Subject: Twin-pad window cleaning robot

Hello,

We mould plastics and assemble small appliances, and we want a window cleaning robot of our own for flats whose outer panes can't be reached safely. It should be the twin-pad kind, which walks over the glass on two round turning cloths. We plan 100,000 a year. Our largest moulding press clamps 250 t, and our tool room builds tools with four slides at most.

It must hold itself on upright glass, single to triple glazed, working from one side only. People set it on the pane and take it off with one hand, so please keep it within 330 x 165 x 100 mm and 1.1 kg without its lead. The cloths should scrub at 0.4 m/s or more. When a pad catches on a window frame, its drive must take 2 N m unharmed.

If the mains fails, it must sound an alarm and stay on the glass for at least 15 minutes. It must also notice the edge of a frameless pane before it loses its hold. It works with damp cloths, indoors and out, from 0 to 40 °C. It carries no water.

It has to run from our 24 V, 90 W adapter, whose 5.5 x 2.5 mm barrel plug has an M8 x 0.75 screw collar. It must obey our infrared handset and take our 3 mm safety rope at either end. The cloths must come off for washing without tools, and go back on without the user having to line anything up.

Please send us a layout with your reasoning, and tell us plainly what you expect to fall short or still need to test.

Kind regards,
Head of product, small appliances

The designer's answer:

**What hanging on a pane asks**

At the 1.1 kg limit the weight is 10.8 N. Magnets would need a second half behind the glass, and the brief allows one side only, so suction holds the machine. Each pad becomes a suction cup that turns.

The cloth presses on the glass from radius 56 to 64 mm and shuts in π x 6² = 113 cm². At 3 kPa that gives 34 N a pad. While one pad wipes, the other carries the weight alone, which needs a friction of 10.8 / 34 = 0.32.

Turning a pad at a friction of 0.5 takes 0.5 x 34 x 0.060 = 1.0 N m. A pad at the 165 mm width limit would press at about 69 mm and take 1.55 N m, more than the drive below is rated for. I settle on 147 mm cloths with their axes 148 mm apart.

**Walking without slipping**

One pad stands, the other wipes, and the body swings about the standing one. With the body level, the weight acts 74 mm from that axis: 0.8 N m. The wiping pad's drag adds 1.0 N m one way or the other. If both pull the same way, 1.8 N m exceeds the standing pad's grip and it slips. If they oppose, 0.2 N m is left. So both pads must turn either way, and the controller picks the sense from a gravity sensor. With the body upright the weight opposes nothing, and the drag alone takes all of the standing pad's grip: it slips. The controller must keep the body nearer level; its largest tilt has to be worked out.

**One fan between two pads**

A fan over each pad would compete with the gears for the same space and split a small power budget. One fan in the middle serves both pads through a duct between the gear cases. The price is that a leak at one pad weakens the other.

The 76 mm closed impeller runs at 20,000 rpm, a rim speed of 80 m/s. At 44% of ρu² (1.2 x 80² = 7.7 kPa) it gives about 3.4 kPa. I expect 3 kPa in the pads, to be tested. Impeller and shroud are glass-filled nylon, moulded apart and welded, because closed channels can't be drawn from a tool.

The exhaust cools the fan motor, and most of it leaves by ten slots and 58 small holes, about 335 mm² in all.

**A drive that lies flat**

An upright motor with spur gears would need more stages and take the main board's place over the gear case. A worm lets the motor lie beside the gears. A two-start brass worm turns a 43-tooth acetal wheel, whose 13-tooth pinion drives a 64-tooth nylon gear: 43/2 x 64/13 = 105.8 to 1.

The motor's 18 mN m gives 18 x 105.8 x 0.7 = 1.3 N m at 75 rpm, taking the greased train to pass 70%. It reaches 80 rpm at 1.1 N m.

At 2 N m the output gear's teeth carry 2 / 0.0256 = 78 N. The pinion's roots see 78 / (9 x 0.8 x 0.33) = 33 MPa, which acetal takes as a peak. The 12 mm hexagon of the stainless shaft bears on the ABS pad wheel with about 10 MPa.

The worm's lead angle of 14.5° doesn't lock. During a swing the standing pad's motor must therefore steady the body: driven it can hold, with its leads shorted it only slows the turning. When both pads stand, they pin the body at two points and no brake is needed.

The shaft runs in a sealed 688 bearing below and a bronze bush above. Vacuum inside the seal pulls the body onto the shaft with π x 0.041² x 3000 = 16 N. A 683 bearing at the worm's tip keeps thrust off the motor.

**A turning joint that holds vacuum**

A silicone lip in each pad wheel runs on the chassis at radius 41 mm. Air rises through six 17 mm holes in the wheel and a port beside the gear case. The gear cases are walled off, so grease and suction air stay apart. A foam gasket seals the duct's lid.

The cloth's ring snaps on the wheel with six ramped barbs. Twelve pointed lugs find gaps between 36 pointed teeth, so it goes on at any angle. Suction presses the wheel's skirt on the ring's ledge and shuts that joint.

**Power, sensing and leads**

The adapter gives 3.75 A. The fan takes 1.5 A and each pad 1 A, 3.5 A in all. The drivers limit a pad to 1.5 A, or about 2.1 N m, and the controller slows the pads when the total would exceed the supply.

Four 14500 cells (14.8 V, 750 mAh) keep the fan, the controller and its sounder running, but not the pads. I expect 2 kPa and 20 to 25 minutes. Both pads then hold with 2 x 22.6 = 45 N and need a friction of 0.24.

A differential pressure sensor reads the duct against outside air, which shows a leak at a pane's edge. Infrared-passing windows serve the handset. The DC socket has the collar's M8 x 0.75 thread.

No wire crosses a turning joint. A comb in the shell grips the leads of socket and button, and loops let the shell lie beside the chassis while it is plugged in. On the main board only the two drive motors' plugs are alike, and their leads reach only their own sockets.

**Two large mouldings on a 250 t press**

The shell is ABS and the chassis PC/ABS, each 278 x 134 mm with round ends, or about 334 cm². I reckon with 50 MPa in the shell's cavity, or 170 t, and 70 MPa in the chassis's, or 238 t. Two shells at once would need 340 t and two chassis 476 t, so each has a single-cavity tool. The shell uses four slides, for the seats of its vents and end windows. Its waisted spine, 64 mm wide at the foot of the finger scoops, is the grip.

- **Other mouldings:** the duct cover, also PC/ABS, and the ABS fan housing, wheels, cloth rings and trim draw without slides. Only the ring's core moves in two stages, to free its barbs.
- **Gears:** they are moulded. The worm wheel's helical teeth are hobbed afterwards, since they wouldn't draw.
- **Metal:** worm and shaft are turned, and the galvanised motor plates stamped.
- **Sheet:** PC windows, the ABS guide plate and foam pieces are die-cut.
- **Seals:** moulded silicone.
- **Boards:** FR4. The main board is lacquered against damp exhaust.

**Building it and opening it again**

Bearings, pins, shafts and gears go into the chassis, then the motors with their worms. The duct cover closes over them and the fan unit goes on top. Wheels, boards, battery and plugs follow. The shell is plugged in, closed and screwed from below, and the cloth rings snap on last.

For service the rings come off first, because they cover four of the six shell screws.

**Check against the brief**

The model that follows still lacks three things, and all hold up its release: a way to sense a slip, a limit to the body's tilt, and a throttle in each pad's air port.

- **Size:** met, 295 x 147 x 90 mm within 330 x 165 x 100 mm.
- **One-hand grip:** to be tested. The scoops' walls lean in 18° toward the top, so on them alone lifting would rely on friction. The upper edge of each vent insert therefore stands out 4 mm as a lip for the fingertips. Its depth, and the 14 mm of room under its middle, are to be tried with wet hands.
- **Mass:** the pieces add up to an estimated 1,000 g, which is within 1.1 kg; to be weighed.
- **Holding on upright glass:** missed so far, and the grip itself is to be tested. The weight alone needs a friction of 0.32; wiping adds a twist and so needs more, too much with the body upright, and soapy glass may give less. At a slip the controller must stop both pads, which then need only 10.8 / 68 = 0.16. How it senses one has to be worked out: the gravity sensor shows the body turning, but hardly a steady slide.
- **Scrubbing speed:** to be tested. The pad's own turning gives 0.44 m/s at the inner edge at rated torque, but the body's swing takes some of that off on one side. The controller keeps the swing under 0.04 / (0.148 + 0.056) = 0.196 rad/s, or 11° a second, because a faster one would dip below 0.4 m/s there; cleaning takes longer.
- **2 N m at a pad:** to be tested; by calculation the spur teeth and the hexagon carry it when cool; acetal's strength at some 80 °C is still to be checked. A stalled motor makes 1.5² x 7.5 = 17 W of heat, so the controller must cut it off in time.
- **15 minutes without mains:** 20 to 25 expected, with the alarm sounding; to be tested. What a cold or aged pack gives has to be worked out, and may call for larger cells.
- **Pane edge:** missed so far. With open air ports, a pad over the edge takes the other's suction too. The throttles have to be sized by test, so that the other pad keeps its hold and the sensor in the duct still notices the leak; they cost some suction, so holding needs more friction than I reckon here, on the adapter and on the battery.
- **Handset and rope:** provided for, the rope by a 5 mm eye at each end; to be tested.
- **Adapter:** to be tested. Fan and pads take 84 W of the 90 W at rated load, and logic and charging about 5 W more, so the controller slows the pads as soon as they need more.
- **Cloth change:** no tools and no lining up by design; the pull-off force is to be tested.
- **Press and slides:** the four slides are met, the press is to be checked. The shell needs 170 t in ABS. The chassis in PC/ABS may need 70 MPa, or 238 t, which leaves only 5% of your 250 t on a guessed pressure; a filling analysis must confirm it before the tool is cut, and show cycle times that allow 100,000 a year from single cavities.
- **0 to 40 °C:** to be tested first. At 40 °C I estimate 76 °C at the drive motors and 82 °C on dry glass, which is about the limit of ABS. Chassis and duct cover, which hold these motors, are therefore PC/ABS, good to about 100 °C; it is dearer and harder to fill. The fan motor's ABS housing has no estimate yet and may need it too. Nor has the battery, which doesn't charge above 40 °C.
- **Damp, indoors and out:** to be tested. Exhaust reaches the side and switch boards too, so they need the same lacquer.

Two more trade-offs are mine. On dry glass the controller lowers the suction to 2.5 kPa to stay within rated torque. And the welded impeller must be balanced on its motor by milling the shroud's edge, a station your line has to add.

design.py (build123d, millimetres) builds the pieces and their assembly, and ends with product, the parts list, where each made piece names the folder of its shop programs. Its other words: bodies: what moves as one, the first standing still; joins: how the copies of a body hold; joints: a tree, each at 0 in the pose drawn; couples: gears, screws, belts and cables; cables: drawn only; order: each copy with the way it comes from, and how far; show: about six seconds of the product at work; stands: false if it is held, hung or bolted down; mounted: what a wall, door or bench holds; yearly: how many are made in a year; spec: the ratings, loads, sizes and flows of such a product; drives: what moves each axis. Part 1 of 2:

FILE: design.py
"""Twin-pad window cleaning robot. The glass is z = 0; x runs from the lamp end to the socket end."""
import functools
import math

from build123d import *


UP = (Align.CENTER, Align.CENTER, Align.MIN)
DOWN = (Align.CENTER, Align.CENTER, Align.MAX)
CUT = Mode.SUBTRACT
HALF_TURN = Rot(0, 0, 180)


def slope(angle):
    return math.tan(math.radians(angle))


def polar(r, angle, x=0, y=0):
    return x + r * math.cos(math.radians(angle)), y + r * math.sin(math.radians(angle))


def both_ends(*points):
    """The points, and the same half a turn about the fan's axis."""
    return [*points, *((-x, -y) for x, y in points)]


# ---- Layout
PAD_X = 74  # each pad's axis from the fan's
BODY_X, BODY_R = 72, 67  # centres and radius of the body's round ends
RIM_Z, SEAM_Z, TOP_Z = 23, 35, 90.5  # underside of the chassis, its seam with the shell, summit of the crown
WALL, THIN, RIB = 2, 1.6, 1.2
DRAFT = 1
PLAY = 0.15  # round glued trim and between mouldings
GRIP = 0.09  # what is pushed in by hand is so much larger than its seat
CRUSH, CRUSH_R = 0.1, 0.6  # ribs in a moulded seat stand so far into the steel part; their radius

# ---- Screws for plastics
SCREW_D, PILOT_D, CLEAR_D, BOSS_D = 2.6, 2.1, 2.9, 5.6
SHORT_SCREW, LONG_SCREW = 8, 10
PILOT_DEPTH = 7

# ---- Shell
SKIRT_H, SKIRT_LEAN, LEDGE_W, LEDGE_R = 11.5, 3, 2.7, 1.6
FLANK_LEAN, SHOULDER_R = 25, 8
CROWN_R, CAMBER_R = 300, 130  # along and across
SCOOP_R, SCOOP_Y, SCOOP_Z = 195, 32, 64.5  # finger scoops beside the spine: radius in plan, foot of the wall
SCOOP_LEAN, SCOOP_FALL, SCOOP_FOOT_R, SCOOP_EDGE_R = 18, 6, 2, 3
BAY_X, BAY_Z, BAY_W = 61, 73, 18  # fan-shaped bay at each end: foot and half width of its end wall
BAY_FLARE, BAY_FALL, BAY_LEAN = 15, 7, 28
BAY_FOOT_R, BAY_CORNER_R, BAY_EDGE_R = 1, 2.5, 2
DOT_D, DOT_SPAN, DOT_ROWS = 1.6, 77, ((41.5, 14), (45.5, 15))  # air holes: radius and count of each arc
EYE_X, EYE_D, EYE_WALL, NOTCH_D = 131.5, 5, 2, 11  # rope eyes, through shell and chassis
DISC_D, DISC_Z, DISC_T, DISC_RISE, DISH_D = 33, 87.6, 1.5, 0.9, 42
FOIL_T = 1  # windows
LAMP_FROM, LAMP_CORNER, LAMP_TO, LAMP_NARROW, LAMP_WIDE = 2.2, 38.3, 45.8, 14.5, 24  # along the bay's floor
LAMP_BAR_X, LAMP_BAR_Z, LAMP_BAR_T = 87, 61, 1.5  # a rib under the lamp window takes a finger's push
PORT_W, PORT_FROM, PORT_TO, PORT_ARCH = 29.6, 1.3, 8.4, 0.7  # window in each bay's end wall
VENT_FOOT, VENT_HEAD, VENT_Z, VENT_END_Z, VENT_TOP_Z = 44, 45.5, 66.7, 74.5, 80.5
VENT_SUNK, VENT_PROUD, VENT_BROW, VENT_LIP = 1, 0.5, 1.6, 4  # the brow stands out from the scoop's wall as a lip for the fingertips
SLOTS, SLOT_PITCH, SLOT_W, SLOT_L, SLOT_Z, SLOT_FAN = 5, 7.8, 2.6, 9, 73.4, 12
PEG_X, PEG_Z, PEG_D, PEG_L = 35, 71.5, 2.4, 2.5
BUTTON_X, SOCKET_X, SEAT_Z, SEAT_W = 84, 99, 69.8, 18.6
BEZEL_D, BEZEL_H, BEZEL_NECK, CAP_D, CAP_TOP = 17, 1.2, 15.2, 12.6, 71.8
STOP_DEPTH, STOP_BORE, CAP_STROKE = 1, 8, 0.6  # the ledge in the bezel that stops the button
LIP_H, LIP_T = 2, 1.1
SHELL_SCREW_R = 58
SHELL_SCREWS = both_ends(polar(SHELL_SCREW_R, 27, BODY_X), polar(SHELL_SCREW_R, -27, BODY_X), (0, SHELL_SCREW_R))
TOWER_Z, SHELL_PILOT = 43, 11  # where the chassis's towers meet the shell's bosses
COMB_X, COMB_Z, COMB_L = 67, 64, 6  # a comb grips the leads of socket and key
HEAVY_D, LEAD_D, SIGNAL_D, TUBE_D = 1.8, 1.4, 1.1, 4  # wires of AWG 20, 24 and 28, and the sensor's tubes
COMB_SLOTS = {HEAVY_D: -6, SIGNAL_D: 7}

# ---- Gears: module 0.8, 20 degrees; 43 / 2 x 64 / 13 = 105.8 to 1
MODULE, PRESSURE_ANGLE, BACKLASH, TOOTH_DRAFT = 0.8, 20, 0.1, 0.6
STARTS, WHEEL_TEETH, PINION_TEETH, GEAR_TEETH = 2, 43, 13, 64
PINION_SHIFT, GEAR_SHIFT = 0.35, -0.5  # of the profiles; the gear is shifted further in than the pinion out, which leaves its nylon room to swell
WORM_PD, WORM_ROOT_W = 6.4, 0.6
HELIX = math.degrees(math.asin(STARTS * MODULE / WORM_PD))
WORM_PITCH = math.pi * MODULE / math.cos(math.radians(HELIX))
WORM_LEAD = STARTS * WORM_PITCH
WORM_FLANK = math.degrees(math.atan(slope(PRESSURE_ANGLE) / math.cos(math.radians(HELIX))))  # in the plane of the worm's axis
WHEEL_PD = WHEEL_TEETH * WORM_PITCH / math.pi
PIN_BEARING = 41  # from the pad's axis to the compound gear's
PIN_X, PIN_Y = polar(MODULE * (PINION_TEETH + GEAR_TEETH) / 2, PIN_BEARING, PAD_X)
PIN_D, PIN_L, PIN_Z, PIN_BOSS, PIN_BORE = 4, 26, 22, 7.4, 4.1  # ISO 2338
PINION_FOOT, PINION_Z, WHEEL_Z, WHEEL_W, WHEEL_WEB, WHEEL_RIM = 26, 26.6, 36.5, 7, 2.2, 2.2
GEAR_Z, GEAR_W, GEAR_WEB, GEAR_RIM, GEAR_HUB, GEAR_HOLE, GEAR_HOLES = 27, 9, 2.2, 2.2, 13, 8, 6
GEAR_GATES, GEAR_GATE_R = 3, 7.8  # lugs on the hub, outside the clip, take the mould's gates
GEAR_RATIO = GEAR_TEETH / PINION_TEETH

# ---- Worm: its shank is pressed on the motor's shaft, and its tip runs in a 683 bearing, which takes the thrust both ways
WORM_X, WORM_Y, WORM_Z = 82, PIN_Y + (WHEEL_PD + WORM_PD) / 2, WHEEL_Z + WHEEL_W / 2
WORM_NECK, WORM_BORE, WORM_BORE_L = 4.3, 2.28, 9
THREAD_FROM, THREAD_TO, JOURNAL_FROM, WORM_L = 9, 21.5, 26.8, 31.2  # from the shank's end
TIP_D, TIP_OD, TIP_W, TIP_RACE, TIP_SHOULDER = 3, 7, 3, 4.3, 5.6
TIP_X = WORM_X + JOURNAL_FROM
TIP_CLIP_D, TIP_CLIP_OD, TIP_CLIP_T = 1.9, 4.5, 0.5  # DIN 6799
TIP_CLIP_AT = JOURNAL_FROM + TIP_W + 0.05

# ---- Drive motors, 385 size
DRIVE_D, DRIVE_L, DRIVE_CAP, DRIVE_TABS, DRIVE_TAB_R = 27.7, 37.8, 5.5, 4, 9
DRIVE_BOSS, DRIVE_BOSS_H, DRIVE_SHAFT, DRIVE_SHAFT_L, DRIVE_HOLES = 10, 2, 2.3, 12, 16
DRIVE_X = 78  # the can's front
PLATE_T, PLATE_W, PLATE_TOP = 1.2, 20, 14
CRADLE_W, CRADLE_T, CRADLE_Z, CRADLE_PINCH = 22, 1.4, 29.5, 0.08  # the saddles are so much smaller than the can

# ---- Chassis, duct and cover
RIM_T, RIM_LEAN, RIM_EDGE_R = 2.4, 3, 2
FLOOR_Z = RIM_Z + THIN
TOWER_D, TOWER_BORE, ROPE_W = 8.4, 5.6, 4
DUCT_Z, DECK_Z = 30, 31  # top of the duct's wall; underside of the cover
DECK_TOP = DECK_Z + THIN
GASKET_T, GASKET_W = 1.5, 3.2
CASE_R, WHEEL_CASE_R, CASE_Z = 27.7, 20.2, 45.5  # middle of the walls round output gear and worm wheel; their ceiling
HUMP_FROM, HUMP_TO, HUMP_R = 52, 83, 15.4  # middle of the walls over each drive motor
COOL_X, COOL_L, COOL_IN_W = 65, 21, 5  # exhaust from the shell enters a slot in each hump's crown and runs round the can
COOL_OUT_W, COOL_OUT_Y = 2.6, (47, 52)  # it leaves by slots in the floor, outside the seal's track
NOSE_X, NOSE_Y, NOSE_R = 114.5, WORM_Y + 5.6, 5  # middle of the walls round the worm; their corner clears the shell
CHANNEL_Y = WORM_Y - HUMP_R  # middle of the duct's sides
AIR_PORT_R = 38  # each pad's air comes up through the floor between the gear case and this radius
EAR_R, EAR_OUT = 3.6, 5.2
EARS = [(polar(CASE_R + EAR_OUT, -45, PAD_X), 135, EAR_OUT), (polar(WHEEL_CASE_R + EAR_OUT, -35, PIN_X, PIN_Y), 145, EAR_OUT),
        ((96, NOSE_Y + EAR_OUT), -90, EAR_OUT), ((HUMP_FROM - 4.4, WORM_Y + HUMP_R + 2.2), 0, 15)]  # screw, and the way and length to the case
COVER_SCREWS = both_ends(*(screw for screw, _, _ in EARS))
GRID_PITCH, GRID_L, GRID_H = 16, 38, 0.8

# ---- Output shaft on a 688 bearing and a 6 x 10 x 6 bush
BEARING_D, BEARING_OD, BEARING_W, BEARING_Z, BEARING_RACE = 8, 16, 5, 19.5, 10.6
BEARING_TOP = BEARING_Z + BEARING_W
BUSH_D, BUSH_OD, BUSH_L, BUSH_Z = 6, 10, 6, 39
SHAFT_FOOT, COLLAR_Z, COLLAR_D, SHAFT_NECK, SHAFT_TOP = 10.3, 18.3, 10.4, 38.5, 44.5
SHAFT_HEX = 12  # across its flats; 10 MPa in the wheel at 2 N m
KNURL_D, KNURL_FROM, KNURL_TO = 7.6, 25.5, 35.5  # straight knurl, pitch 0.8; 7 MPa in the gear at 2 N m
CLIP_Z, CLIP_D, CLIP_OD, CLIP_T = 36.3, 6, 12, 0.7  # DIN 6799
HUB_SCREW, HUB_SCREW_L, HUB_TAP, HUB_DRILL = 3, 8, 8, 10.5  # M3

# ---- Pads; rings and wheels lie under the cloths
CLOTH_D, CLOTH_H, CLOTH_T, HEM_D = 147, 19, 3, 111
ELASTIC_D, ELASTIC_R, ELASTIC_Z = 2, 55.8, 16.2
RING_BORE, RING_T, RING_COLLAR_R, RING_COLLAR_Z, RING_RIBS = 90.6, 1.4, 55, 21.2, 24
LAND_R, LEDGE_Z = 56, 6.6  # the ring presses the cloth from this radius outward, and stands clear of it inside
PAD_R, PAD_FOOT_R, PAD_DECK, PAD_HUB, PAD_HUB_Z = 49.8, 49, 17, 17.6, 7.9  # the wheel in the ring
SNAPS, SNAP_W, SNAP_T, SNAP_BARB, SNAP_RAMP, SNAP_TOP = 6, 14, 1.3, 0.6, 35, 19.8
DOGS, DOG_T, DOG_GAP, DOG_FLANK, DOG_H, LUGS, LUG_W = 36, 1.9, 2.4, 3.2, 6.2, 12, 2  # the ring's pointed teeth and the wheel's lugs
PIP_R, PIP_D, PIP_H = 60, 2, 0.8
SEAL_R, SEAL_W, SEAL_H, SEAL_LIP_R, SEAL_SQUEEZE, SEAL_STRETCH = 35.4, 2.6, 3, 41, 0.7, 0.45
PAD_AIR_D, PAD_AIR_R, PAD_RIBS = 17, 23, 6

# ---- Fan
FAN_D, FAN_L, FAN_CAP, FAN_TABS, FAN_TAB_R = 35.8, 36, 5, 3, 13
FAN_BOSS, FAN_BOSS_H, FAN_SHAFT, FAN_SHAFT_L, FAN_HOLES, FAN_SCREW_HOLE = 13, 3, 3.17, 12, 25, 3.3
FAN_Z = 46.2  # the can's front
IMPELLER_D, IMPELLER_T, IMPELLER_Z, IMPELLER_HUB, IMPELLER_BORE, IMPELLER_TOP = 76, 1.2, 39, 7.5, 3.12, 42.4
VANES, VANE_T, VANE_SWEEP, VANE_R, VANE_SUNK = 9, 1.2, 52, 100, 0.3
SHROUD_Z, INLET_D, NECK_Z, NECK_GAP = 33.6, 22, 31.2, 0.45
MOUTH_D = INLET_D + 2 * RIB + 2 * NECK_GAP
HOUSING_R, HOUSING_T, HOUSING_KNEE, HOUSING_ROOF = 40.5, 1.5, 47.8, 48.8
STACK_R, STACK_Z, FAN_SEAT_R = 23.5, 58, 19.4
GUIDES, GUIDE_SWEEP, GUIDE_R, GUIDE_Z, GUIDE_D, GUIDE_T = 11, 30, 17, 44.8, 75, 1  # return vanes, and the plate under them
HOUSING_EAR_Z = DECK_TOP + WALL
FAN_SCREWS = both_ends(*(polar(HOUSING_R + 5.5, angle) for angle in (60, 120)))

# ---- Boards, battery and plugs
BOARD_T, BOARD_HOLE, BOARD_CORNER = 1.6, 2.9, 2
MAIN_Z = 50
MAIN_OUTLINE = [(-44.5, -24), (-44.5, 44), (-100, 44), (-122.5, 14), (-122.5, -12), (-114, -24)]
MAIN_POSTS, MAIN_STUD = [(-118.5, 9), (-95.5, 40), (-50, 39.5)], (-60, -20)
SIDE_Z, SIDE_AT, SIDE_L, SIDE_W = 33, (-47, 53.5), 46, 15
SIDE_POSTS = [(SIDE_AT[0] + way * (SIDE_L / 2 - 4), SIDE_AT[1]) for way in (-1, 1)]
KEY_Z, KEY_T, KEY_L, KEY_W = 59.4, 0.8, 14, 34
KEY_TOP = KEY_Z + KEY_T
KEY_POSTS = [(BUTTON_X, way * (KEY_W / 2 - 4)) for way in (-1, 1)]
KEY_PADS = [(BUTTON_X - 4.6, 7), (BUTTON_X - 1, 7)]
SWITCH_W, SWITCH_BODY, SWITCH_NECK, SWITCH_H, SWITCH_SQ, SWITCH_TRAVEL = 6, 3.5, 4.3, 7.3, 2.4, 0.25
XH = dict(pitch=2.5, ends=4.9, width=5.75, offset=0.5, high=7, top=9.8)  # JST XH
PH = dict(pitch=2, ends=3.9, width=4.5, offset=0.55, high=6, top=8)  # JST PH
VH = dict(pitch=3.96, ends=3.9, width=8.5, offset=0.55, high=10.9, top=16.5, base=3.2, post=1.14, hole=1.7)  # JST VH
# No plug fits another's socket but those of the drive motors, whose leads reach only their own
PORT_X = -50.5
PORTS = {"motor A": (-18.5, XH, 2), "battery": (-8.5, XH, 3), "fan": (3.8, VH, 3), "supply": (15, VH, 2), "motor B": (24, XH, 2), "key": (32, PH, 2)}  # y, family, ways
LINK_MAIN, LINK_SIDE = (-62, 26), (-54, SIDE_AT[1])
BARB_D, BARB_BORE, BARB_H = 3.2, 1.3, 7
BARB_AT, VENT_AT, VENT_TOP = (-41.3, 20.5), (-9, 51), 38  # nipples in the duct and to the air outside
SENSOR_AT, SENSOR_L, SENSOR_W, SENSOR_H, SENSOR_TOP = (-38.2, SIDE_AT[1]), 11, 7, 4, 9.6
SENSOR_PORTS = [(-3.1, 0.7), (3.1, -0.9)]
CELL_D, PACK_L, PACK_X, PACK_Y, PACK_PLAY = 14.7, 53, 58.8, -43.5, 0.2  # four 14500 cells with their sleeve
PACK_TOP, PACK_RIBS, CUSHION_T, CUSHION_SQUEEZE = FLOOR_Z + 2 * CELL_D, (-11, 0, 11), 3, 1
JACK_D, JACK_PITCH, JACK_HEX, JACK_PROUD, JACK_THREAD, JACK_BACK, JACK_TAGS, JACK_FLAT = 8, 0.75, 10, 6, 8, 10, 14, 3.3

BAY = Plane((BAY_X, 0, BAY_Z), x_dir=(1, 0, -slope(BAY_FALL)), z_dir=(slope(BAY_FALL), 0, 1))
BAY_WALL = Plane((BAY_X, 0, BAY_Z), x_dir=(0, 1, 0), z_dir=(1, 0, slope(BAY_LEAN - BAY_FALL)))


# ======== Features that many pieces share
def post(points, d, z0, z1, draft=DRAFT, mode=Mode.ADD):
    """Round bosses or cores, d across at z0 and narrowing toward z1."""
    far = d / 2 - abs(z1 - z0) * slope(draft)
    with Locations(*[(x, y, min(z0, z1)) for x, y in points]):
        if draft:
            Cone(*((d / 2, far) if z1 > z0 else (far, d / 2)), abs(z1 - z0), align=UP, mode=mode)
        else:
            Cylinder(d / 2, abs(z1 - z0), align=UP, mode=mode)


def bore(points, d, z0, z1):
    post(points, d, z0, z1, 0, CUT)


def pilots(points, mouth, end, mode=CUT):
    """Cored holes for the self-tapping screws."""
    post(points, PILOT_D + 0.05, mouth, end, 0.6, mode)


def ribbed_seat(points, d, mouth, floor, ribs):
    """A drafted seat with a lead-in, whose crush ribs centre and hold a part of diameter d."""
    way = math.copysign(1, floor - mouth)
    with Locations(*points):
        add(turned((0, mouth), (d / 2 + 0.5, mouth), (d / 2 + 0.12, mouth + 0.4 * way), (d / 2 + 0.04, floor), (0, floor)), mode=CUT)
        with PolarLocations(d / 2 - CRUSH + CRUSH_R, ribs):
            add(turned((0, mouth + 0.5 * way), (CRUSH_R / 2, mouth + 0.5 * way), (CRUSH_R, mouth + 1.2 * way), (CRUSH_R, floor), (0, floor)))


def blade(length, width, z0, z1, draft=DRAFT / 2):
    """A rib along x about the z axis, of that size at z0 and narrowing toward z1."""
    less = abs(z1 - z0) * slope(draft)
    with BuildPart() as rib, Locations(Location((0, 0, z0), (math.copysign(90, z1 - z0), 0, 0))):
        Wedge(length, abs(z1 - z0), width, less, less, length - less, width - less, align=(Align.CENTER, Align.MIN, Align.CENTER))
    return rib.part


def turned(*points, arc=360):
    """The profile (r, z), turned about z; a third number rounds that corner."""
    with BuildPart() as body:
        with BuildSketch(Plane.XZ) as profile:
            with BuildLine():
                Polyline(*[p[:2] for p in points], close=True)
            make_face()
            for r, z, radius in (p for p in points if len(p) == 3):
                fillet(profile.vertices().sort_by_distance((r, z, 0))[0], radius)
        revolve(revolution_arc=arc)
    return body.part


def oval(r, z0, z1, lean=0):
    """The body's plan, of radius r at z0 and leaning in toward z1."""
    with BuildPart() as body:
        with BuildSketch(Plane.XY.offset(z0)):
            SlotCenterToCenter(2 * BODY_X, 2 * r)
        extrude(amount=z1 - z0, taper=lean)
    return body.part


def involute(teeth, pitch_d, shift=0, flank=PRESSURE_ANGLE, grow=0):
    """A gear's section, with a tooth on +x."""
    pitch, angle = pitch_d / 2, math.radians(flank)
    base, tip, root = pitch * math.cos(angle), pitch + (1 + shift) * MODULE + grow, pitch - (1.25 - shift) * MODULE + grow

    def half(r):
        roll = math.acos(min(base / r, 1))
        return math.degrees((math.pi / 2 + 2 * shift * math.tan(angle)) / teeth - BACKLASH / pitch_d + grow / base + math.tan(angle) - angle - math.tan(roll) + roll)

    start = max(base, root)
    radii = [start + (tip - start) * f for f in (0, 0.12, 0.35, 0.65, 1)]
    step = 360 / teeth
    with BuildLine() as tooth:
        for side in (-1, 1):
            Spline(*[polar(r, side * half(r)) for r in radii])
            if root < base:
                Line(polar(root, side * half(base)), polar(base, side * half(base)))
        ThreePointArc(polar(tip, -half(tip)), polar(tip, 0), polar(tip, half(tip)))
        ThreePointArc(polar(root, half(start)), polar(root, step / 2), polar(root, step - half(start)))
    return Face(Wire([edge.rotate(Axis.Z, k * step) for k in range(teeth) for edge in tooth.edges()]))


def spur(teeth, shift, wide_z, narrow_z):
    """Moulded teeth, true to size at mid face; pinion and gear are drafted opposite ways, so that they bear all along."""
    grow = abs(narrow_z - wide_z) / 2 * slope(TOOTH_DRAFT)
    with BuildPart() as gear:
        loft([Pos(0, 0, z) * involute(teeth, teeth * MODULE, shift, grow=more) for z, more in ((wide_z, grow), (narrow_z, -grow))], ruled=True)
    return gear.part


# ======== Shell and its trim
def crown(inset):
    """All under the top, which is arched along and across."""
    half = BODY_R + 13
    drop = half ** 2 / (2 * CAMBER_R)
    with BuildPart() as body:
        for angle in range(-30, 31, 10):
            with BuildSketch(Plane(Pos(0, 0, TOP_Z - CROWN_R) * Rot(0, angle, 0) * Pos(0, 0, CROWN_R - inset) * Plane.YZ.location)):
                with BuildLine():
                    camber = Bezier((-half, -drop), (0, drop), (half, -drop))
                    Polyline(camber @ 1, (half, -100), (-half, -100), camber @ 0)
                make_face()
        loft()
    return body.part


def scoop(inset):
    """What the finger scoop on +y takes away."""
    r, z = SCOOP_R + 0.85 * inset, SCOOP_Z - 0.9 * inset
    ring = turned((r - 60, z - 60 * slope(SCOOP_FALL)), (r, z, SCOOP_FOOT_R + inset), (r + 40 * slope(SCOOP_LEAN), z + 40), (r - 60, z + 40), arc=-180)
    return Pos(0, SCOOP_Y + SCOOP_R) * ring


def scoop_wall(depth):
    """All that lies outside a skin this deep in the wall of the scoop on +y."""
    r, lean = SCOOP_R + depth / math.cos(math.radians(SCOOP_LEAN)), 40 * slope(SCOOP_LEAN)
    ring = turned((r - 120, SCOOP_Z - 40), (r - lean, SCOOP_Z - 40), (r + lean, SCOOP_Z + 40), (r - 120, SCOOP_Z + 40), arc=-180)
    return Pos(0, SCOOP_Y + SCOOP_R) * ring


def bay(inset):
    """What the bay on +x takes away."""
    wide = BAY_W + 90 * slope(BAY_FLARE)
    with BuildPart() as body:
        with BuildSketch(BAY.offset(-inset)) as floor:
            Polygon((0, -BAY_W), (90, -wide), (90, wide), (0, BAY_W), align=None)
            fillet(floor.vertices(), BAY_CORNER_R)
            if inset:
                offset(amount=0.6 * inset)
        extrude(amount=25, taper=-BAY_LEAN)
        fillet(body.faces().sort_by(Axis(BAY.origin, BAY.z_dir))[0].edges(), BAY_FOOT_R + 0.6 * inset)
    return body.part


def dome(inset):
    """The shell's outer form, or with an inset the room in it."""
    ledge = SEAM_Z + SKIRT_H - inset
    with BuildPart() as body:
        add(oval(BODY_R - LEDGE_W - 1.1 * inset + (inset + 1) * slope(FLANK_LEAN), ledge - 1, TOP_Z + 5, FLANK_LEAN))
        add(crown(inset), mode=Mode.INTERSECT)
        fillet(body.faces().sort_by(Axis.Z)[-1].edges(), SHOULDER_R - inset)
        for hollow, edge_r in ((scoop(inset), SCOOP_EDGE_R), (bay(inset), BAY_EDGE_R)):
            before = body.part
            with PolarLocations(0, 2):
                add(hollow, mode=CUT)
            if not inset:
                fillet(new_edges(before, hollow, HALF_TURN * hollow, combined=body.part), edge_r)
        skirt = oval(BODY_R - 1.1 * inset, SEAM_Z, ledge, SKIRT_LEAN)
        add(skirt if inset else skirt.fillet(LEDGE_R, skirt.faces().sort_by(Axis.Z)[-1].edges()))
    return body.part


def lamp_outline(grow):
    with BuildSketch() as outline:
        with BuildLine():
            end = ThreePointArc((LAMP_CORNER, -LAMP_WIDE), (LAMP_TO, 0), (LAMP_CORNER, LAMP_WIDE))
            Polyline(end @ 1, (LAMP_FROM, LAMP_NARROW), (LAMP_FROM, -LAMP_NARROW), end @ 0)
        make_face()
        if grow:
            offset(amount=grow, kind=Kind.INTERSECTION)
        fillet(outline.vertices(), 1.5)
    return outline.sketch


def port_outline(grow, higher=0):
    half, foot, head = PORT_W / 2 + grow, PORT_FROM - grow, PORT_TO + grow + higher
    with BuildSketch() as outline:
        with BuildLine():
            arch = ThreePointArc((half, head), (0, head + PORT_ARCH), (-half, head))
            Polyline(arch @ 1, (-half, foot), (half, foot), arch @ 0)
        make_face()
        fillet(outline.vertices(), 0.8)
    return outline.sketch


def vent_prism(grow, lower=0):
    """The vent insert's outline, drawn out along +y."""
    with BuildPart() as prism:
        with BuildSketch(Plane.XZ) as outline:
            with BuildLine():
                end = VENT_END_Z + grow - lower
                arch = ThreePointArc((VENT_HEAD + grow, end), (0, VENT_TOP_Z + grow - lower), (-VENT_HEAD - grow, end))
                Polyline(arch @ 1, (-VENT_FOOT - grow, VENT_Z - grow), (VENT_FOOT + grow, VENT_Z - grow), arch @ 0)
            make_face()
            fillet(outline.vertices(), 1.5)
        extrude(amount=130, dir=(0, 1, 0))
    return prism.part


@functools.cache
def vent_seat():
    """Rebate, air opening and peg holes for the insert on +y."""
    with BuildPart() as seat:
        add(vent_prism(PLAY))
        add(scoop_wall(VENT_SUNK), mode=Mode.INTERSECT)
        with BuildSketch(Plane.XZ.offset(-SCOOP_Y + 12)):
            with Locations((0, SLOT_Z)):
                RectangleRounded(SLOTS * SLOT_PITCH + 2, SLOT_L + 0.4, 1.5)
            with Locations((-PEG_X, PEG_Z), (PEG_X, PEG_Z)):
                Circle(PEG_D / 2 + 0.1)
        extrude(amount=-30)
    return seat.part


@functools.cache
def port_seat():
    """Rebate and opening for the end window on +x."""
    with BuildPart() as seat:
        with BuildSketch(BAY_WALL.offset(-FOIL_T)):
            add(port_outline(PLAY, 0.4))
        extrude(amount=130, dir=(1, 0, 0))
        with BuildSketch(BAY_WALL.offset(-FOIL_T)):
            add(port_outline(-1.5))
        extrude(amount=3, dir=(-1, 0, 0))
    return seat.part


@functools.cache
def shell_outside():
    """The dome with all that is sunk into it from above."""
    eyes, ledge = both_ends((EYE_X, 0)), SEAM_Z + SKIRT_H
    with BuildPart() as body:
        add(dome(0))
        # seat of the centre disc, in a shallow dish
        add(turned((0, DISC_Z), (DISC_D / 2 + PLAY, DISC_Z), (DISC_D / 2 + PLAY, DISC_Z + 1), (DISH_D / 2, TOP_Z + 0.2), (0, TOP_Z + 0.2)), mode=CUT)
        # level seat for button and socket
        for high, mode in ((-4, Mode.ADD), (4, CUT)):
            with BuildSketch(Plane.XY.offset(SEAT_Z)):
                SlotCenterPoint(((BUTTON_X + SOCKET_X) / 2, 0), (SOCKET_X, 0), SEAT_W)
            extrude(amount=high, taper=-20, mode=mode)
        bore([(BUTTON_X, 0)], BEZEL_NECK + 0.1, SEAT_Z - WALL - 1, SEAT_Z)
        with BuildSketch(Plane.XY.offset(SEAT_Z)), Locations((SOCKET_X, 0)):  # a flat keeps the socket from turning
            Circle(JACK_D / 2 + 0.1)
            with Locations((JACK_FLAT + 0.1 + JACK_D / 2, 0)):
                Rectangle(JACK_D, JACK_D, mode=CUT)
        extrude(amount=-WALL - 1, mode=CUT)
        # rebate and opening of the lamp window
        for grow, way in ((2 * PLAY, 4), (-3, -3)):
            with BuildSketch(Plane(HALF_TURN * BAY.offset(-FOIL_T).location)):
                add(lamp_outline(grow))
                if way < 0:
                    with Locations(((LAMP_BAR_X - BAY_X + FOIL_T * slope(BAY_FALL)) / math.cos(math.radians(BAY_FALL)), 0)):
                        Rectangle(2 * LAMP_BAR_T, 2 * LAMP_WIDE, mode=CUT)
            extrude(amount=way, dir=(0, 0, 1), mode=CUT)
        # dotted arcs
        bore(both_ends(*[polar(r, DOT_SPAN * (k / (n - 1) - 0.5), BODY_X) for r, n in DOT_ROWS for k in range(n)]), DOT_D, BAY_Z - 12, BAY_Z)
        # rope eyes, each at the foot of a notch
        post(eyes, NOTCH_D, ledge + 0.5, BAY_Z, -3, CUT)
        post(eyes, EYE_D, SEAM_Z, ledge + 0.5, -DRAFT, CUT)
    return body.part


@functools.cache
def shell_room():
    """The room in the shell, less its bosses."""
    eyes, ledge = both_ends((EYE_X, 0)), SEAM_Z + SKIRT_H
    with BuildPart() as room:
        add(dome(WALL))
        add(oval(BODY_R - RIM_T + LIP_T + PLAY, SEAM_Z, SEAM_Z + LIP_H + 0.2))
        post([(0, 0)], DISC_D + 2, DISC_Z - 1.7, TOP_Z, -40, CUT)
        for width, high, mode in ((SEAT_W + 2, 6, CUT), (SEAT_W - 2.5, -5, Mode.ADD)):
            with BuildSketch(Plane.XY.offset(SEAT_Z - WALL)):
                SlotCenterPoint(((BUTTON_X + SOCKET_X) / 2, 0), (SOCKET_X, 0), width)
            extrude(amount=high, taper=-20, mode=mode)
        post(eyes, NOTCH_D + 2 * WALL, ledge - 1.5, BAY_Z, -3, CUT)
        post(eyes, EYE_D + 2 * EYE_WALL, SEAM_Z, ledge, -DRAFT, CUT)
        with PolarLocations(EYE_X + EYE_D, 2):  # and joins each rope eye to the skirt
            add(blade(4, EYE_D + 1, SEAM_Z + LIP_H + 0.2, ledge, -DRAFT), mode=CUT)
        post(SHELL_SCREWS, BOSS_D - 0.4, TOWER_Z, BAY_Z, -0.6, CUT)
        for x, y in SHELL_SCREWS:  # a web ties each boss to the flank
            with Locations(Location((x, y, 0), math.degrees(math.atan2(y, x - max(-BODY_X, min(BODY_X, x)))))):
                add(Pos(6, 0) * blade(8, RIB, TOWER_Z + 0.5, BAY_Z, -DRAFT / 2), mode=CUT)
        pilots(SHELL_SCREWS, TOWER_Z, TOWER_Z + SHELL_PILOT, Mode.ADD)
        post(KEY_POSTS, BOSS_D, KEY_TOP, BAY_Z, -DRAFT, CUT)
        pilots(KEY_POSTS, KEY_TOP, KEY_TOP + PILOT_DEPTH + 1, Mode.ADD)
        add(Pos(-LAMP_BAR_X, 0) * blade(LAMP_BAR_T, 2 * LAMP_WIDE + 2, LAMP_BAR_Z, BAY_Z, -0.6), mode=CUT)
        for y in [at + side * (d + RIB) / 2 for d, at in COMB_SLOTS.items() for side in (-1, 1)]:
            add(Pos(COMB_X, y) * blade(COMB_L, RIB - 0.05, COMB_Z, BAY_Z, -0.6), mode=CUT)
        for x in PACK_RIBS:  # hold the battery in its cradle
            add(Pos(PACK_X + x, PACK_Y) * blade(RIB - 0.1, CELL_D - 3, PACK_TOP + CUSHION_T - CUSHION_SQUEEZE, BAY_Z, -0.6), mode=CUT)
    return room.part


def make_shell():
    with BuildPart() as shell:
        add(shell_outside())
        add(shell_room(), mode=CUT)
        with PolarLocations(0, 2):
            add(vent_seat(), mode=CUT)
            add(port_seat(), mode=CUT)
    return shell.part


def make_centre_disc():
    with BuildPart() as disc:
        with BuildSketch(Plane.XZ):
            with BuildLine():
                face = TangentArc((0, DISC_T + DISC_RISE), (DISC_D / 2 - 1.2, DISC_T), tangent=(1, 0))
                Polyline(face @ 1, (DISC_D / 2 - 1.1, DISC_T + 0.2), (DISC_D / 2 - 0.4, DISC_T + 0.2), (DISC_D / 2, DISC_T - 0.2), (DISC_D / 2, 0), (0, 0), face @ 0)
            make_face()
        revolve()
    return disc.part


def make_lamp_window():
    with BuildPart() as window:
        extrude(lamp_outline(0), FOIL_T)
    return window.part


def make_end_window():
    with BuildPart() as window:
        extrude(port_outline(0), FOIL_T)
    return window.part


def make_vent_insert():
    with BuildPart() as brow:  # the lip along the upper edge, drafted underneath
        add(vent_prism(0))
        add(Pos(0, SCOOP_Y) * Rot(DRAFT, 0, 0) * Pos(0, -SCOOP_Y) * vent_prism(0.5, VENT_BROW + 0.5), mode=CUT)
        add(scoop_wall(0), mode=Mode.INTERSECT)
        add(scoop_wall(-VENT_LIP), mode=CUT)
    with BuildPart() as pegs:
        with BuildSketch(Plane.XZ), Locations((-PEG_X, PEG_Z), (PEG_X, PEG_Z)):
            Circle(PEG_D / 2)
        extrude(amount=-BODY_R)
        add(scoop_wall(VENT_SUNK + PEG_L), mode=Mode.INTERSECT)
        add(scoop_wall(0), mode=CUT)
    with BuildPart() as insert:
        add(vent_prism(0))
        add(scoop_wall(VENT_SUNK), mode=Mode.INTERSECT)
        add(scoop_wall(-VENT_PROUD), mode=CUT)
        add([brow.part, pegs.part])
        with BuildSketch(Plane.XZ):
            for k in range(-(SLOTS // 2), SLOTS // 2 + 1):
                with Locations((k * SLOT_PITCH, SLOT_Z)):
                    SlotOverall(SLOT_L, SLOT_W, rotation=90 - k * SLOT_FAN)
        extrude(amount=-BODY_R, mode=CUT)
    return insert.part


def make_bezel():
    inside = CAP_D / 2 + 0.25
    with BuildPart() as bezel:
        add(turned((STOP_BORE / 2, -WALL), (BEZEL_NECK / 2, -WALL), (BEZEL_NECK / 2, 0), (BEZEL_D / 2, 0), (BEZEL_D / 2, BEZEL_H, 0.8), (inside + 0.1, BEZEL_H, 0.3),
                   (inside, -STOP_DEPTH), (STOP_BORE / 2, -STOP_DEPTH)))
    return bezel.part


def make_button():
    """After the click the thin board gives, until the skirt lands in the bezel; z = 0 is the top of the switch's square head."""
    head = KEY_TOP + SWITCH_H
    top, skirt, r = CAP_TOP - head, SEAT_Z - STOP_DEPTH + CAP_STROKE - head, CAP_D / 2
    with BuildPart() as button:
        add(turned((0, top), (r - 0.1, top - 0.2, 0.8), (r, skirt), (r - RIB, skirt), (r - RIB - 0.1, top - 1.4), (2.8, top - 1.4), (2.7, -2.6), (0, -2.6)))
        Box(SWITCH_SQ - GRIP, SWITCH_SQ - GRIP, 3, align=DOWN, mode=CUT)
        post([(0, 0)], 2, 0, top - 1.4, mode=CUT)
    return button.part


# ======== Chassis, duct cover and fan
def case_plans(grow):
    """The gear case on +x, grown from the middle of its walls: round output gear and wheel, toward the duct, and along the worm."""
    def box(x0, y0, x1, y1, corner):
        with BuildSketch() as plan, Locations(((x0 + x1) / 2, (y0 + y1) / 2)):
            RectangleRounded(x1 - x0 + 2 * grow, y1 - y0 + 2 * grow, corner + grow)
        return plan.sketch

    def disc(x, y, r):
        with BuildSketch() as plan, Locations((x, y)):
            Circle(r + grow)
        return plan.sketch

    return [disc(PAD_X, 0, CASE_R), disc(PIN_X, PIN_Y, WHEEL_CASE_R), box(HUMP_FROM, -CHANNEL_Y, PAD_X, WORM_Y, 2.6), box(PAD_X - 5, PIN_Y - 4, NOSE_X, NOSE_Y, NOSE_R)]


def duct_plan(grow):
    """The air's way from both pads to the fan, between the gear cases."""
    with BuildSketch() as plan:
        Rectangle(2 * (HUMP_FROM + grow), 2 * (CHANNEL_Y + grow))
        with Locations(*both_ends((PAD_X, 0))):
            Circle(CASE_R - grow, mode=CUT)
    return plan.sketch


def case_tray(grow, draft):
    """The chassis's part of the gear case and motor bay on +x."""
    with BuildSketch() as motor_bay, Locations(((HUMP_FROM + HUMP_TO) / 2, WORM_Y)):
        Rectangle(HUMP_TO - HUMP_FROM + 2 * grow, 2 * (HUMP_R + grow))
    with BuildPart() as body:
        for plan in (*case_plans(grow), motor_bay.sketch):
            extrude(Pos(0, 0, FLOOR_Z) * plan, DECK_Z - FLOOR_Z, taper=draft)
    return body.part


def along_motor(d, x0, x1):
    return Pos(x0, WORM_Y, WORM_Z) * Rot(0, 90, 0) * Solid.make_cylinder(d / 2, x1 - x0)


def arch(d, x0, x1):
    """A slot for what lies on the worm's axis: round above, and widening below."""
    low = WORM_Z - DECK_Z
    with BuildPart() as slot:
        with BuildSketch(Plane.YZ.offset(x0)), Locations((WORM_Y, WORM_Z)):
            Circle(d / 2)
            Polygon((d / 2, 0), (-d / 2, 0), (-d / 2 - low * slope(2), -low), (d / 2 + low * slope(2), -low), align=None)
        extrude(amount=x1 - x0)
    return slot.part


def cooling_slots(ys, width, z0, z1, grow=0):
    """Slots along both drive motors, of that width at z0 and widening toward z1."""
    with BuildPart() as slots:
        with BuildSketch(Plane.XY.offset(z0)), Locations(*both_ends(*[(COOL_X, y) for y in ys])):
            SlotOverall(COOL_L + 2 * grow, width + 2 * grow)
        extrude(amount=z1 - z0, taper=-DRAFT)
    return slots.part


def pack_section(grow):
    with BuildSketch() as section, Locations((0, CELL_D)):
        RectangleRounded(2 * (CELL_D + grow), 2 * (CELL_D + grow), CELL_D / 2 + grow)
    return section.sketch


def make_chassis():
    pads, pins, eyes = both_ends((PAD_X, 0)), both_ends((PIN_X, PIN_Y)), both_ends((EYE_X, 0))
    seat, web = BEARING_OD / 2, GEAR_Z + (GEAR_W - GEAR_WEB) / 2
    with BuildPart() as walls:  # they part the duct from the gear cases
        with GridLocations(0, 2 * CHANNEL_Y, 1, 2):
            add(blade(2 * HUMP_FROM + 6, THIN, FLOOR_Z, DECK_Z, DRAFT))
        with PolarLocations(0, 2):
            add(case_tray(THIN / 2, DRAFT))
            add(case_tray(-THIN / 2, -DRAFT), mode=CUT)
            add(along_motor(DRIVE_D - CRADLE_PINCH, HUMP_FROM - 2, HUMP_FROM + 2), mode=CUT)
        extrude(Pos(0, 0, DUCT_Z) * duct_plan(THIN / 2 + 0.2), GASKET_T, mode=CUT)
    with BuildPart() as cradle:  # a saddle for the can, a rib before its plate, and a pedestal under the worm's bearing
        add(Pos(DRIVE_X - CRADLE_T / 2 - 0.05, WORM_Y) * blade(CRADLE_T, CRADLE_W, FLOOR_Z, CRADLE_Z))
        add(along_motor(DRIVE_D - CRADLE_PINCH, HUMP_FROM, DRIVE_X), mode=CUT)
        add(Pos(DRIVE_X + PLATE_T + CRADLE_T / 2 + 0.05, WORM_Y) * blade(CRADLE_T, CRADLE_W, FLOOR_Z, CRADLE_Z - 0.7))
        for length, width in ((CRADLE_T, TIP_OD - 1), (TIP_W + 1, CRADLE_T)):
            add(Pos(TIP_X + TIP_W / 2, WORM_Y) * blade(length, width, FLOOR_Z, WORM_Z - TIP_OD / 2, 0.6))
    with BuildPart() as pack_cradle:  # two saddles and two end stops
        for way in (-1, 1):
            add(Pos(PACK_X + way * (PACK_L / 2 - 10), PACK_Y - 0.5) * blade(RIB + 0.1, 2 * CELL_D + 7, FLOOR_Z, DUCT_Z + 0.5))
            add(Pos(PACK_X + way * (PACK_L / 2 + RIB / 2 + PACK_PLAY), PACK_Y) * blade(RIB, CELL_D, FLOOR_Z, DUCT_Z + 0.5))
        extrude(Plane.YZ.location * Pos(PACK_Y, FLOOR_Z, PACK_X - PACK_L / 2) * pack_section(PACK_PLAY), PACK_L, mode=CUT)
        add(case_tray(0, 0), mode=CUT)
    with BuildSketch() as air_ports:
        with Locations(*pads):
            Circle(AIR_PORT_R)
        add(duct_plan(-THIN / 2 - 0.3), mode=Mode.INTERSECT)
    with BuildPart() as chassis:
        add(oval(BODY_R, SEAM_Z, RIM_Z, RIM_LEAN))
        fillet(chassis.faces().sort_by(Axis.Z)[0].edges(), RIM_EDGE_R)
        add(oval(BODY_R - RIM_T + LIP_T, SEAM_Z, SEAM_Z + LIP_H, DRAFT))
        add(oval(BODY_R - RIM_T + 0.1, SEAM_Z + LIP_H, FLOOR_Z, 2), mode=CUT)
        add([walls.part, pack_cradle.part])
        with PolarLocations(0, 2):
            add(cradle.part)
        extrude(Pos(0, 0, RIM_Z) * air_ports.sketch, THIN, dir=(0, 0, 1), mode=CUT)
        add(cooling_slots(COOL_OUT_Y, COOL_OUT_W, RIM_Z, FLOOR_Z), mode=CUT)
        # bearing seats, open below; the sealed bearing shuts the gear case off from the pad
        post(pads, BEARING_OD + 2 * WALL, RIM_Z, BEARING_Z)
        post(pads, BEARING_OD + 2 * WALL, FLOOR_Z, BEARING_TOP + 1.5)
        ribbed_seat(pads, BEARING_OD, BEARING_Z, BEARING_TOP, 8)
        post(pads, BEARING_OD - 2.2, BEARING_TOP, DUCT_Z, -DRAFT, CUT)
        with Locations(*pads):  # a collar under the gear's web takes the pull when a cloth ring is snapped off
            add(turned((seat - 0.4, BEARING_TOP + 1), (seat + 1.1, BEARING_TOP + 1), (seat + 1, web - 0.3), (seat - 0.3, web - 0.3)))
        # seats of the gear pins
        post(pins, PIN_BOSS, RIM_Z, PIN_Z - 1.3)
        post(pins, PIN_BOSS, FLOOR_Z, PINION_FOOT - 0.05)
        ribbed_seat(pins, PIN_D, PINION_FOOT - 0.05, PIN_Z, 4)
        # bosses for cover, fan housing and boards
        post(COVER_SCREWS + FAN_SCREWS, BOSS_D, DECK_Z, FLOOR_Z, -DRAFT)
        pilots(COVER_SCREWS + FAN_SCREWS, DECK_Z, DECK_Z - PILOT_DEPTH)
        post(SIDE_POSTS, BOSS_D, SIDE_Z, FLOOR_Z, -DRAFT)
        pilots(SIDE_POSTS, SIDE_Z, FLOOR_Z)
        post(MAIN_POSTS, BOSS_D + 0.4, MAIN_Z, FLOOR_Z, -1.5)
        pilots(MAIN_POSTS, MAIN_Z, MAIN_Z - PILOT_DEPTH)
        post(MAIN_POSTS, 4.4, RIM_Z, MAIN_Z - PILOT_DEPTH - 1.5, 1.5, CUT)
        # nipple that gives the pressure sensor the air outside
        post([VENT_AT], BOSS_D - 0.4, VENT_TOP - BARB_H + 2, FLOOR_Z, -DRAFT)
        post([VENT_AT], BARB_D, VENT_TOP, FLOOR_Z, -DRAFT)
        post([VENT_AT], BOSS_D - 2.8, RIM_Z, VENT_TOP - BARB_H + 0.5, mode=CUT)
        bore([VENT_AT], BARB_BORE, RIM_Z, VENT_TOP)
        # towers for the shell's screws and for the rope
        post(SHELL_SCREWS, TOWER_D, TOWER_Z, FLOOR_Z, -DRAFT)
        post(SHELL_SCREWS, TOWER_BORE, TOWER_Z - WALL, RIM_Z, -DRAFT, CUT)
        bore(SHELL_SCREWS, CLEAR_D, TOWER_Z - WALL, TOWER_Z)
        post(eyes, EYE_D + 2 * EYE_WALL, SEAM_Z, FLOOR_Z, -DRAFT)
        for x, y in eyes:
            add(Pos(x + math.copysign(EYE_D / 2 + 2, x), y) * blade(3, EYE_D + 1, FLOOR_Z, SEAM_Z))
        post(eyes, EYE_D, SEAM_Z, RIM_Z, -DRAFT, CUT)
        with PolarLocations(EYE_X + EYE_D, 2):  # a groove keeps the rope off the turning cloth
            add(blade(2 * EYE_D, ROPE_W, RIM_Z, RIM_Z + RIM_EDGE_R, 10), mode=CUT)
    return chassis.part


def hump(grow):
    """The round roof over the drive motor on +x, grown from the middle of its wall."""
    r, lean = HUMP_R + grow, (WORM_Z - DECK_Z) * slope(DRAFT)
    with BuildPart() as body:
        with BuildSketch(Plane.YZ.offset(HUMP_FROM - 2)):
            with BuildLine():
                roof = ThreePointArc((WORM_Y + r, WORM_Z + 0.3), (WORM_Y, WORM_Z + r), (WORM_Y - r, WORM_Z + 0.3))
                Polyline(roof @ 1, (WORM_Y - r - lean, DECK_Z), (WORM_Y + r + lean, DECK_Z), roof @ 0)
            make_face()
        extrude(amount=HUMP_TO - HUMP_FROM + 4)
        add(Pos((HUMP_FROM + HUMP_TO) / 2, WORM_Y) * blade(HUMP_TO - HUMP_FROM + 2 * grow, 4 * r, DECK_Z, STACK_Z, DRAFT), mode=Mode.INTERSECT)
    return body.part


@functools.cache
def chambers(grow):
    """Gear case and motor hump on +x."""
    with BuildPart() as body:
        for plan in case_plans(grow):
            room = extrude(Pos(0, 0, DECK_Z) * plan, CASE_Z + THIN / 2 + grow - DECK_Z, taper=DRAFT, mode=Mode.PRIVATE)
            add(room.fillet(1.3 + grow, room.faces().sort_by(Axis.Z)[-1].edges()))
        add(hump(grow))
    return body.part


def make_duct_cover():
    """Its deck shuts the duct; its two domes cover the gear cases, and lead the shell's cooling air round the motors."""
    pads, pins, roof = both_ends((PAD_X, 0)), both_ends((PIN_X, PIN_Y)), CASE_Z + THIN
    ceiling, lip_z = WORM_Z + HUMP_R, WORM_Z - 2.5
    with BuildPart() as keepers:  # a rib holds the motor down, and a slot in it the motor's plate
        add(Pos(DRIVE_X + PLATE_T / 2, WORM_Y) * blade(PLATE_T + 2 * CRADLE_T, CRADLE_W, ceiling, WORM_Z + 11.4))
        add(along_motor(DRIVE_D - CRADLE_PINCH, HUMP_FROM, DRIVE_X), mode=CUT)
        add(along_motor(2 * PLATE_TOP + 0.6, DRIVE_X - 0.05, DRIVE_X + PLATE_T + 0.05), mode=CUT)
        add(hump(0), mode=Mode.INTERSECT)
    with BuildPart() as tip_seat:  # a pocket for the worm's bearing, with a shoulder on each side of its outer ring
        start, inner = TIP_X - 1.35, WORM_Y - TIP_OD / 2 - 1.35
        add(Pos((start + NOSE_X) / 2, (inner + NOSE_Y) / 2) * blade(NOSE_X - start, NOSE_Y - inner, CASE_Z + 0.4, lip_z, DRAFT))
        add(chambers(0), mode=Mode.INTERSECT)
        add(arch(TIP_SHOULDER, start - 1, NOSE_X), mode=CUT)
        add(arch(TIP_OD, TIP_X - 0.05, TIP_X + TIP_W + 0.05), mode=CUT)
        with BuildSketch(Plane.XY.offset(lip_z)), Locations((TIP_X + TIP_W / 2, WORM_Y)):  # lead-in
            Rectangle(TIP_W + 0.9, TIP_OD + 1)
        extrude(amount=1, taper=25, mode=CUT)
    with BuildPart() as grid:  # stiffens the flat roof
        with Locations((PAD_X, 0, roof - 0.2)):
            with GridLocations(GRID_PITCH, 0, 3, 1):
                Box(RIB, GRID_L, GRID_H + 0.2, align=UP)
            with GridLocations(0, GRID_PITCH, 1, 3):
                Box(GRID_L, RIB, GRID_H + 0.2, align=UP)
            Cylinder(BUSH_OD / 2 + 3, GRID_H + 0.2, align=UP)
    with BuildSketch() as ears:
        for screw, way, length in EARS:
            SlotCenterPoint(polar(length / 2, way, *screw), screw, 2 * EAR_R)
    with BuildPart() as cover:
        with BuildSketch(Plane.XY.offset(DECK_Z)):
            Rectangle(2 * (HUMP_FROM + 4), 2 * CHANNEL_Y + THIN + 0.6)
            Circle(HOUSING_R + HOUSING_T + 0.2)
            add([ears.sketch, HALF_TURN * ears.sketch])
            with Locations(*FAN_SCREWS):
                Circle(EAR_R + 1.6)
        extrude(amount=THIN)
        with PolarLocations(0, 2):
            add(chambers(THIN / 2))
            add(grid.part)
            add(chambers(-THIN / 2), mode=CUT)
            add(arch(DRIVE_D - CRADLE_PINCH, DRIVE_X - DRIVE_L, HUMP_FROM + 2), mode=CUT)
            add(keepers.part)
            add(tip_seat.part)
        add(cooling_slots([WORM_Y], COOL_IN_W, ceiling - THIN, ceiling + THIN), mode=CUT)
        # seats of the bushes and the gear pins
        post(pads, BUSH_OD + 2 * THIN + 0.4, CASE_Z, BUSH_Z)
        ribbed_seat(pads, BUSH_OD, BUSH_Z, BUSH_Z + BUSH_L, 6)
        bore(pads, BUSH_D + 1, BUSH_Z, CASE_Z + 0.6)
        post(pins, PIN_BOSS, CASE_Z, WHEEL_Z + WHEEL_W + 0.2)
        post(pins, PIN_BOSS, roof, PIN_Z + PIN_L + 1.4)
        bore(pins, PIN_D + 0.1, WHEEL_Z, PIN_Z + PIN_L + 0.2)
        post(pins, PIN_D + 1, WHEEL_Z + WHEEL_W + 0.2, WHEEL_Z + WHEEL_W + 0.7, 45, CUT)
        # the fan's mouth, and a spigot for its housing
        add(turned((HOUSING_R - 1.4, DECK_Z), (HOUSING_R - 0.1, DECK_Z), (HOUSING_R - 0.1, DECK_TOP + 1), (HOUSING_R - 0.45, DECK_TOP + 1.4), (HOUSING_R - 1.4, DECK_TOP + 1.4)))
        bore([(0, 0)], MOUTH_D, DECK_Z, DECK_TOP)
        bore(COVER_SCREWS + FAN_SCREWS, CLEAR_D, DECK_Z, DECK_TOP)
        # nipple for the pressure tube, right over the port of pad A
        post([BARB_AT], BARB_D, DECK_TOP + BARB_H, DECK_TOP, -DRAFT)
        post([BARB_AT], BARB_D + 2.4, DECK_TOP, DECK_TOP + 2.5, 20)
        bore([BARB_AT], BARB_BORE, DECK_Z, DECK_TOP + BARB_H)
        # stud for the main board
        post([MAIN_STUD], BOSS_D, MAIN_Z, roof, -DRAFT)
        post([MAIN_STUD], BOSS_D, CASE_Z, MAIN_Z - PILOT_DEPTH - 1.2)
        pilots([MAIN_STUD], MAIN_Z, MAIN_Z - PILOT_DEPTH)
    return cover.part

def make_duct_gasket():
    with BuildPart() as gasket:
        with BuildSketch() as plan:
            add(duct_plan(THIN / 2))
            add(duct_plan(THIN / 2 - GASKET_W), mode=CUT)
            fillet(plan.vertices(), 0.6)
        extrude(amount=GASKET_T)
    return gasket.part


def curved_vanes(count, start, end, radius):
    with BuildSketch() as plan:
        with BuildLine(mode=Mode.PRIVATE):
            line = RadiusArc(start, end, radius)
        with PolarLocations(0, count):
            SlotArc(line, VANE_T)
    return plan.sketch


def housing_room(foot):
    """All from this height up to the middle of the fan housing's wall and roof."""
    return turned((0, foot), (HOUSING_R + 0.5, foot), (HOUSING_R + 0.5, HOUSING_KNEE + 0.6, 2.6), (STACK_R + 0.8, HOUSING_ROOF + 0.6), (0, HOUSING_ROOF + 0.6))


def make_fan_housing():
    """Return vanes take the swirl out of the air and carry the motor's seat; the air leaves upward between stack and motor, and cools it.
    The housing is on the fan's outlet side, so a lap is all the seal that it needs."""
    t, can, top = HOUSING_T, FAN_D / 2 + 0.2, HOUSING_ROOF + 0.6
    with BuildPart() as guides:
        plan = curved_vanes(GUIDES, polar(HOUSING_R + 0.3, 0), polar(FAN_SEAT_R - 0.4, GUIDE_SWEEP), -GUIDE_R)
        extrude(Pos(0, 0, top) * plan, top - GUIDE_Z, dir=(0, 0, -1), taper=DRAFT)
        add(housing_room(GUIDE_Z), mode=Mode.INTERSECT)
    with BuildPart() as housing:
        add(turned((HOUSING_R, DECK_TOP), (HOUSING_R + t, DECK_TOP), (HOUSING_R + t - 0.25, HOUSING_KNEE + t, 3.5), (STACK_R + t + 0.2, HOUSING_ROOF + t, 1),
                   (STACK_R + t, STACK_Z), (STACK_R + 0.2, STACK_Z), (STACK_R, HOUSING_ROOF), (HOUSING_R - 0.25, HOUSING_KNEE, 2)))
        add(turned((0, GUIDE_Z), (FAN_SEAT_R - 0.1, GUIDE_Z), (FAN_SEAT_R, top), (can + 0.05, top), (can, FAN_Z), (0, FAN_Z)))
        add(guides.part)
        bore([(0, 0)], FAN_BOSS + 0.1, GUIDE_Z, FAN_Z)
        bore(both_ends((FAN_HOLES / 2, 0)), FAN_SCREW_HOLE, GUIDE_Z, FAN_Z)
        with BuildSketch(Plane.XY.offset(DECK_TOP)):
            for x, y in FAN_SCREWS:
                SlotCenterPoint((0.95 * x, 0.95 * y), (x, y), 2 * EAR_R)
            Circle(HOUSING_R + t / 2, mode=CUT)
        extrude(amount=HOUSING_EAR_Z - DECK_TOP)
        bore(FAN_SCREWS, CLEAR_D, DECK_TOP, HOUSING_EAR_Z)
    return housing.part


def make_guide_plate():
    """The floor of the return channels: it keeps them off the impeller's back."""
    with BuildPart() as plate:
        with BuildSketch():
            Circle(GUIDE_D / 2)
            Circle(FAN_BOSS / 2 + 0.1, mode=CUT)
            with GridLocations(FAN_HOLES, 0, 2, 1):
                Circle(FAN_SCREW_HOLE / 2, mode=CUT)
        extrude(amount=GUIDE_T)
    return plate.part


def vanes():
    """Swept back for a fan that turns anticlockwise: 30 degrees at the eye, 60 at the rim."""
    return curved_vanes(VANES, polar(INLET_D / 2 + 2, 0), polar(IMPELLER_D / 2 - 1.4, -VANE_SWEEP), VANE_R)


def make_impeller():
    """Welded to its shroud and pressed on the shaft, it is balanced to G6.3 by milling the underside of the shroud's edge, which lies open in the housing's mouth."""
    foot, back = SHROUD_Z + IMPELLER_T - VANE_SUNK, IMPELLER_Z + IMPELLER_T
    with BuildPart() as impeller:
        post([(0, 0)], IMPELLER_D, IMPELLER_Z, back, 0)
        extrude(Pos(0, 0, IMPELLER_Z) * vanes(), IMPELLER_Z - foot, dir=(0, 0, -1), taper=DRAFT)
        post([(0, 0)], IMPELLER_HUB, IMPELLER_Z, FAN_Z - FAN_SHAFT_L, 5)
        post([(0, 0)], IMPELLER_HUB, back, IMPELLER_TOP, 5)
        bore([(0, 0)], IMPELLER_BORE, DECK_Z, FAN_Z)
    return impeller.part


def make_impeller_shroud():
    top, r = SHROUD_Z + IMPELLER_T, INLET_D / 2
    with BuildPart() as shroud:
        add(turned((r, NECK_Z), (r + RIB, NECK_Z), (r + RIB + 0.05, SHROUD_Z), (IMPELLER_D / 2, SHROUD_Z), (IMPELLER_D / 2, top), (r + 0.05, top, 0.8)))
        extrude(Pos(0, 0, top) * vanes(), VANE_SUNK, dir=(0, 0, -1), mode=CUT)  # grooves locate the vanes for welding
    return shroud.part


# ======== Pad drives
def make_motor_plate():
    low = WORM_Z - FLOOR_Z
    with BuildPart() as plate:
        with BuildSketch() as outline:
            Circle(PLATE_TOP)
            with Locations((0, -low / 2)):
                Rectangle(2 * PLATE_TOP + 2, low)
            Rectangle(PLATE_W, 4 * low, mode=Mode.INTERSECT)
            fillet(outline.vertices().group_by(Axis.Y)[0], 1)
            Circle(DRIVE_BOSS / 2 + 0.05, mode=CUT)
            with GridLocations(0, DRIVE_HOLES, 1, 2):
                Circle(1.4, mode=CUT)
        extrude(amount=PLATE_T)
    return plate.part


def make_worm():
    """Two starts, right hand; the middle of a groove would cross +x at z = 0, the shank's end."""
    tip, root = WORM_PD / 2 + MODULE, WORM_PD / 2 - 1.25 * MODULE
    wide = WORM_ROOT_W / 2 + (tip + 0.1 - root) * slope(WORM_FLANK)
    with BuildPart() as groove:
        with BuildLine() as path:
            Helix(WORM_LEAD, WORM_LEAD, WORM_PD / 2)
        with BuildSketch(Plane.XZ):
            Polygon((root, -WORM_ROOT_W / 2), (tip + 0.1, -wide), (tip + 0.1, wide), (root, WORM_ROOT_W / 2), align=None)
        sweep(path=path.line, is_frenet=True)
    with BuildPart() as worm:
        with Locations((0, 0, THREAD_FROM)):
            Cylinder(tip, THREAD_TO - THREAD_FROM, align=UP, rotation=(0, 0, 90))
        for k in range(int(THREAD_FROM / WORM_PITCH) - STARTS, int(THREAD_TO / WORM_PITCH) + 1):
            add(Pos(0, 0, k * WORM_PITCH) * groove.part, mode=CUT)
        add(turned((0, 0), (WORM_NECK / 2, 0), (WORM_NECK / 2, JOURNAL_FROM), (TIP_D / 2, JOURNAL_FROM), (TIP_D / 2, WORM_L - 0.3), (TIP_D / 2 - 0.3, WORM_L), (0, WORM_L)))
        add(clip_groove(TIP_CLIP_D, TIP_CLIP_AT, TIP_CLIP_T), mode=CUT)
        add(turned((0, 0), (WORM_BORE / 2 + 0.3, 0), (WORM_BORE / 2, 0.3), (WORM_BORE / 2, WORM_BORE_L), (WORM_BORE / 2 - 0.09, WORM_BORE_L), (WORM_BORE / 2 - 0.09, WORM_BORE_L + 0.6),
                   (0, WORM_BORE_L + 1)), mode=CUT)
    return worm.part


def clip_groove(d, at, thick):
    return turned((d / 2, at), (d, at), (d, at + thick + 0.05), (d / 2, at + thick + 0.05))


def compound_gear(wheel):
    """Pinion, hub and pocket on the given worm wheel, or on its plain blank; without the bore."""
    floor, top, rim = WHEEL_Z + WHEEL_WEB, WHEEL_Z + WHEEL_W, WHEEL_PD / 2 - 1.25 * MODULE - WHEEL_RIM
    with BuildPart() as gear:
        add(wheel)
        add(spur(PINION_TEETH, PINION_SHIFT, WHEEL_Z, PINION_Z))
        post([(0, 0)], PIN_BOSS, PINION_Z, PINION_FOOT)
        add(turned((PIN_BOSS / 2 + 0.5, floor, 0.6), (rim - 0.2, floor, 0.6), (rim, top), (PIN_BOSS / 2 + 0.3, top)), mode=CUT)
    return gear.part


def make_compound_gear():
    twist = math.degrees(WHEEL_W * slope(HELIX) / WHEEL_PD)
    section = involute(WHEEL_TEETH, WHEEL_PD, flank=WORM_FLANK)
    with BuildPart() as wheel:  # right-hand helix
        loft([Pos(0, 0, WORM_Z + k * WHEEL_W / 2) * Rot(0, 0, k * twist) * section for k in (-1, 0, 1)])
    with BuildPart() as gear:
        add(compound_gear(wheel.part))
        bore([(0, 0)], PIN_BORE, PINION_FOOT, WHEEL_Z + WHEEL_W)
    return gear.part
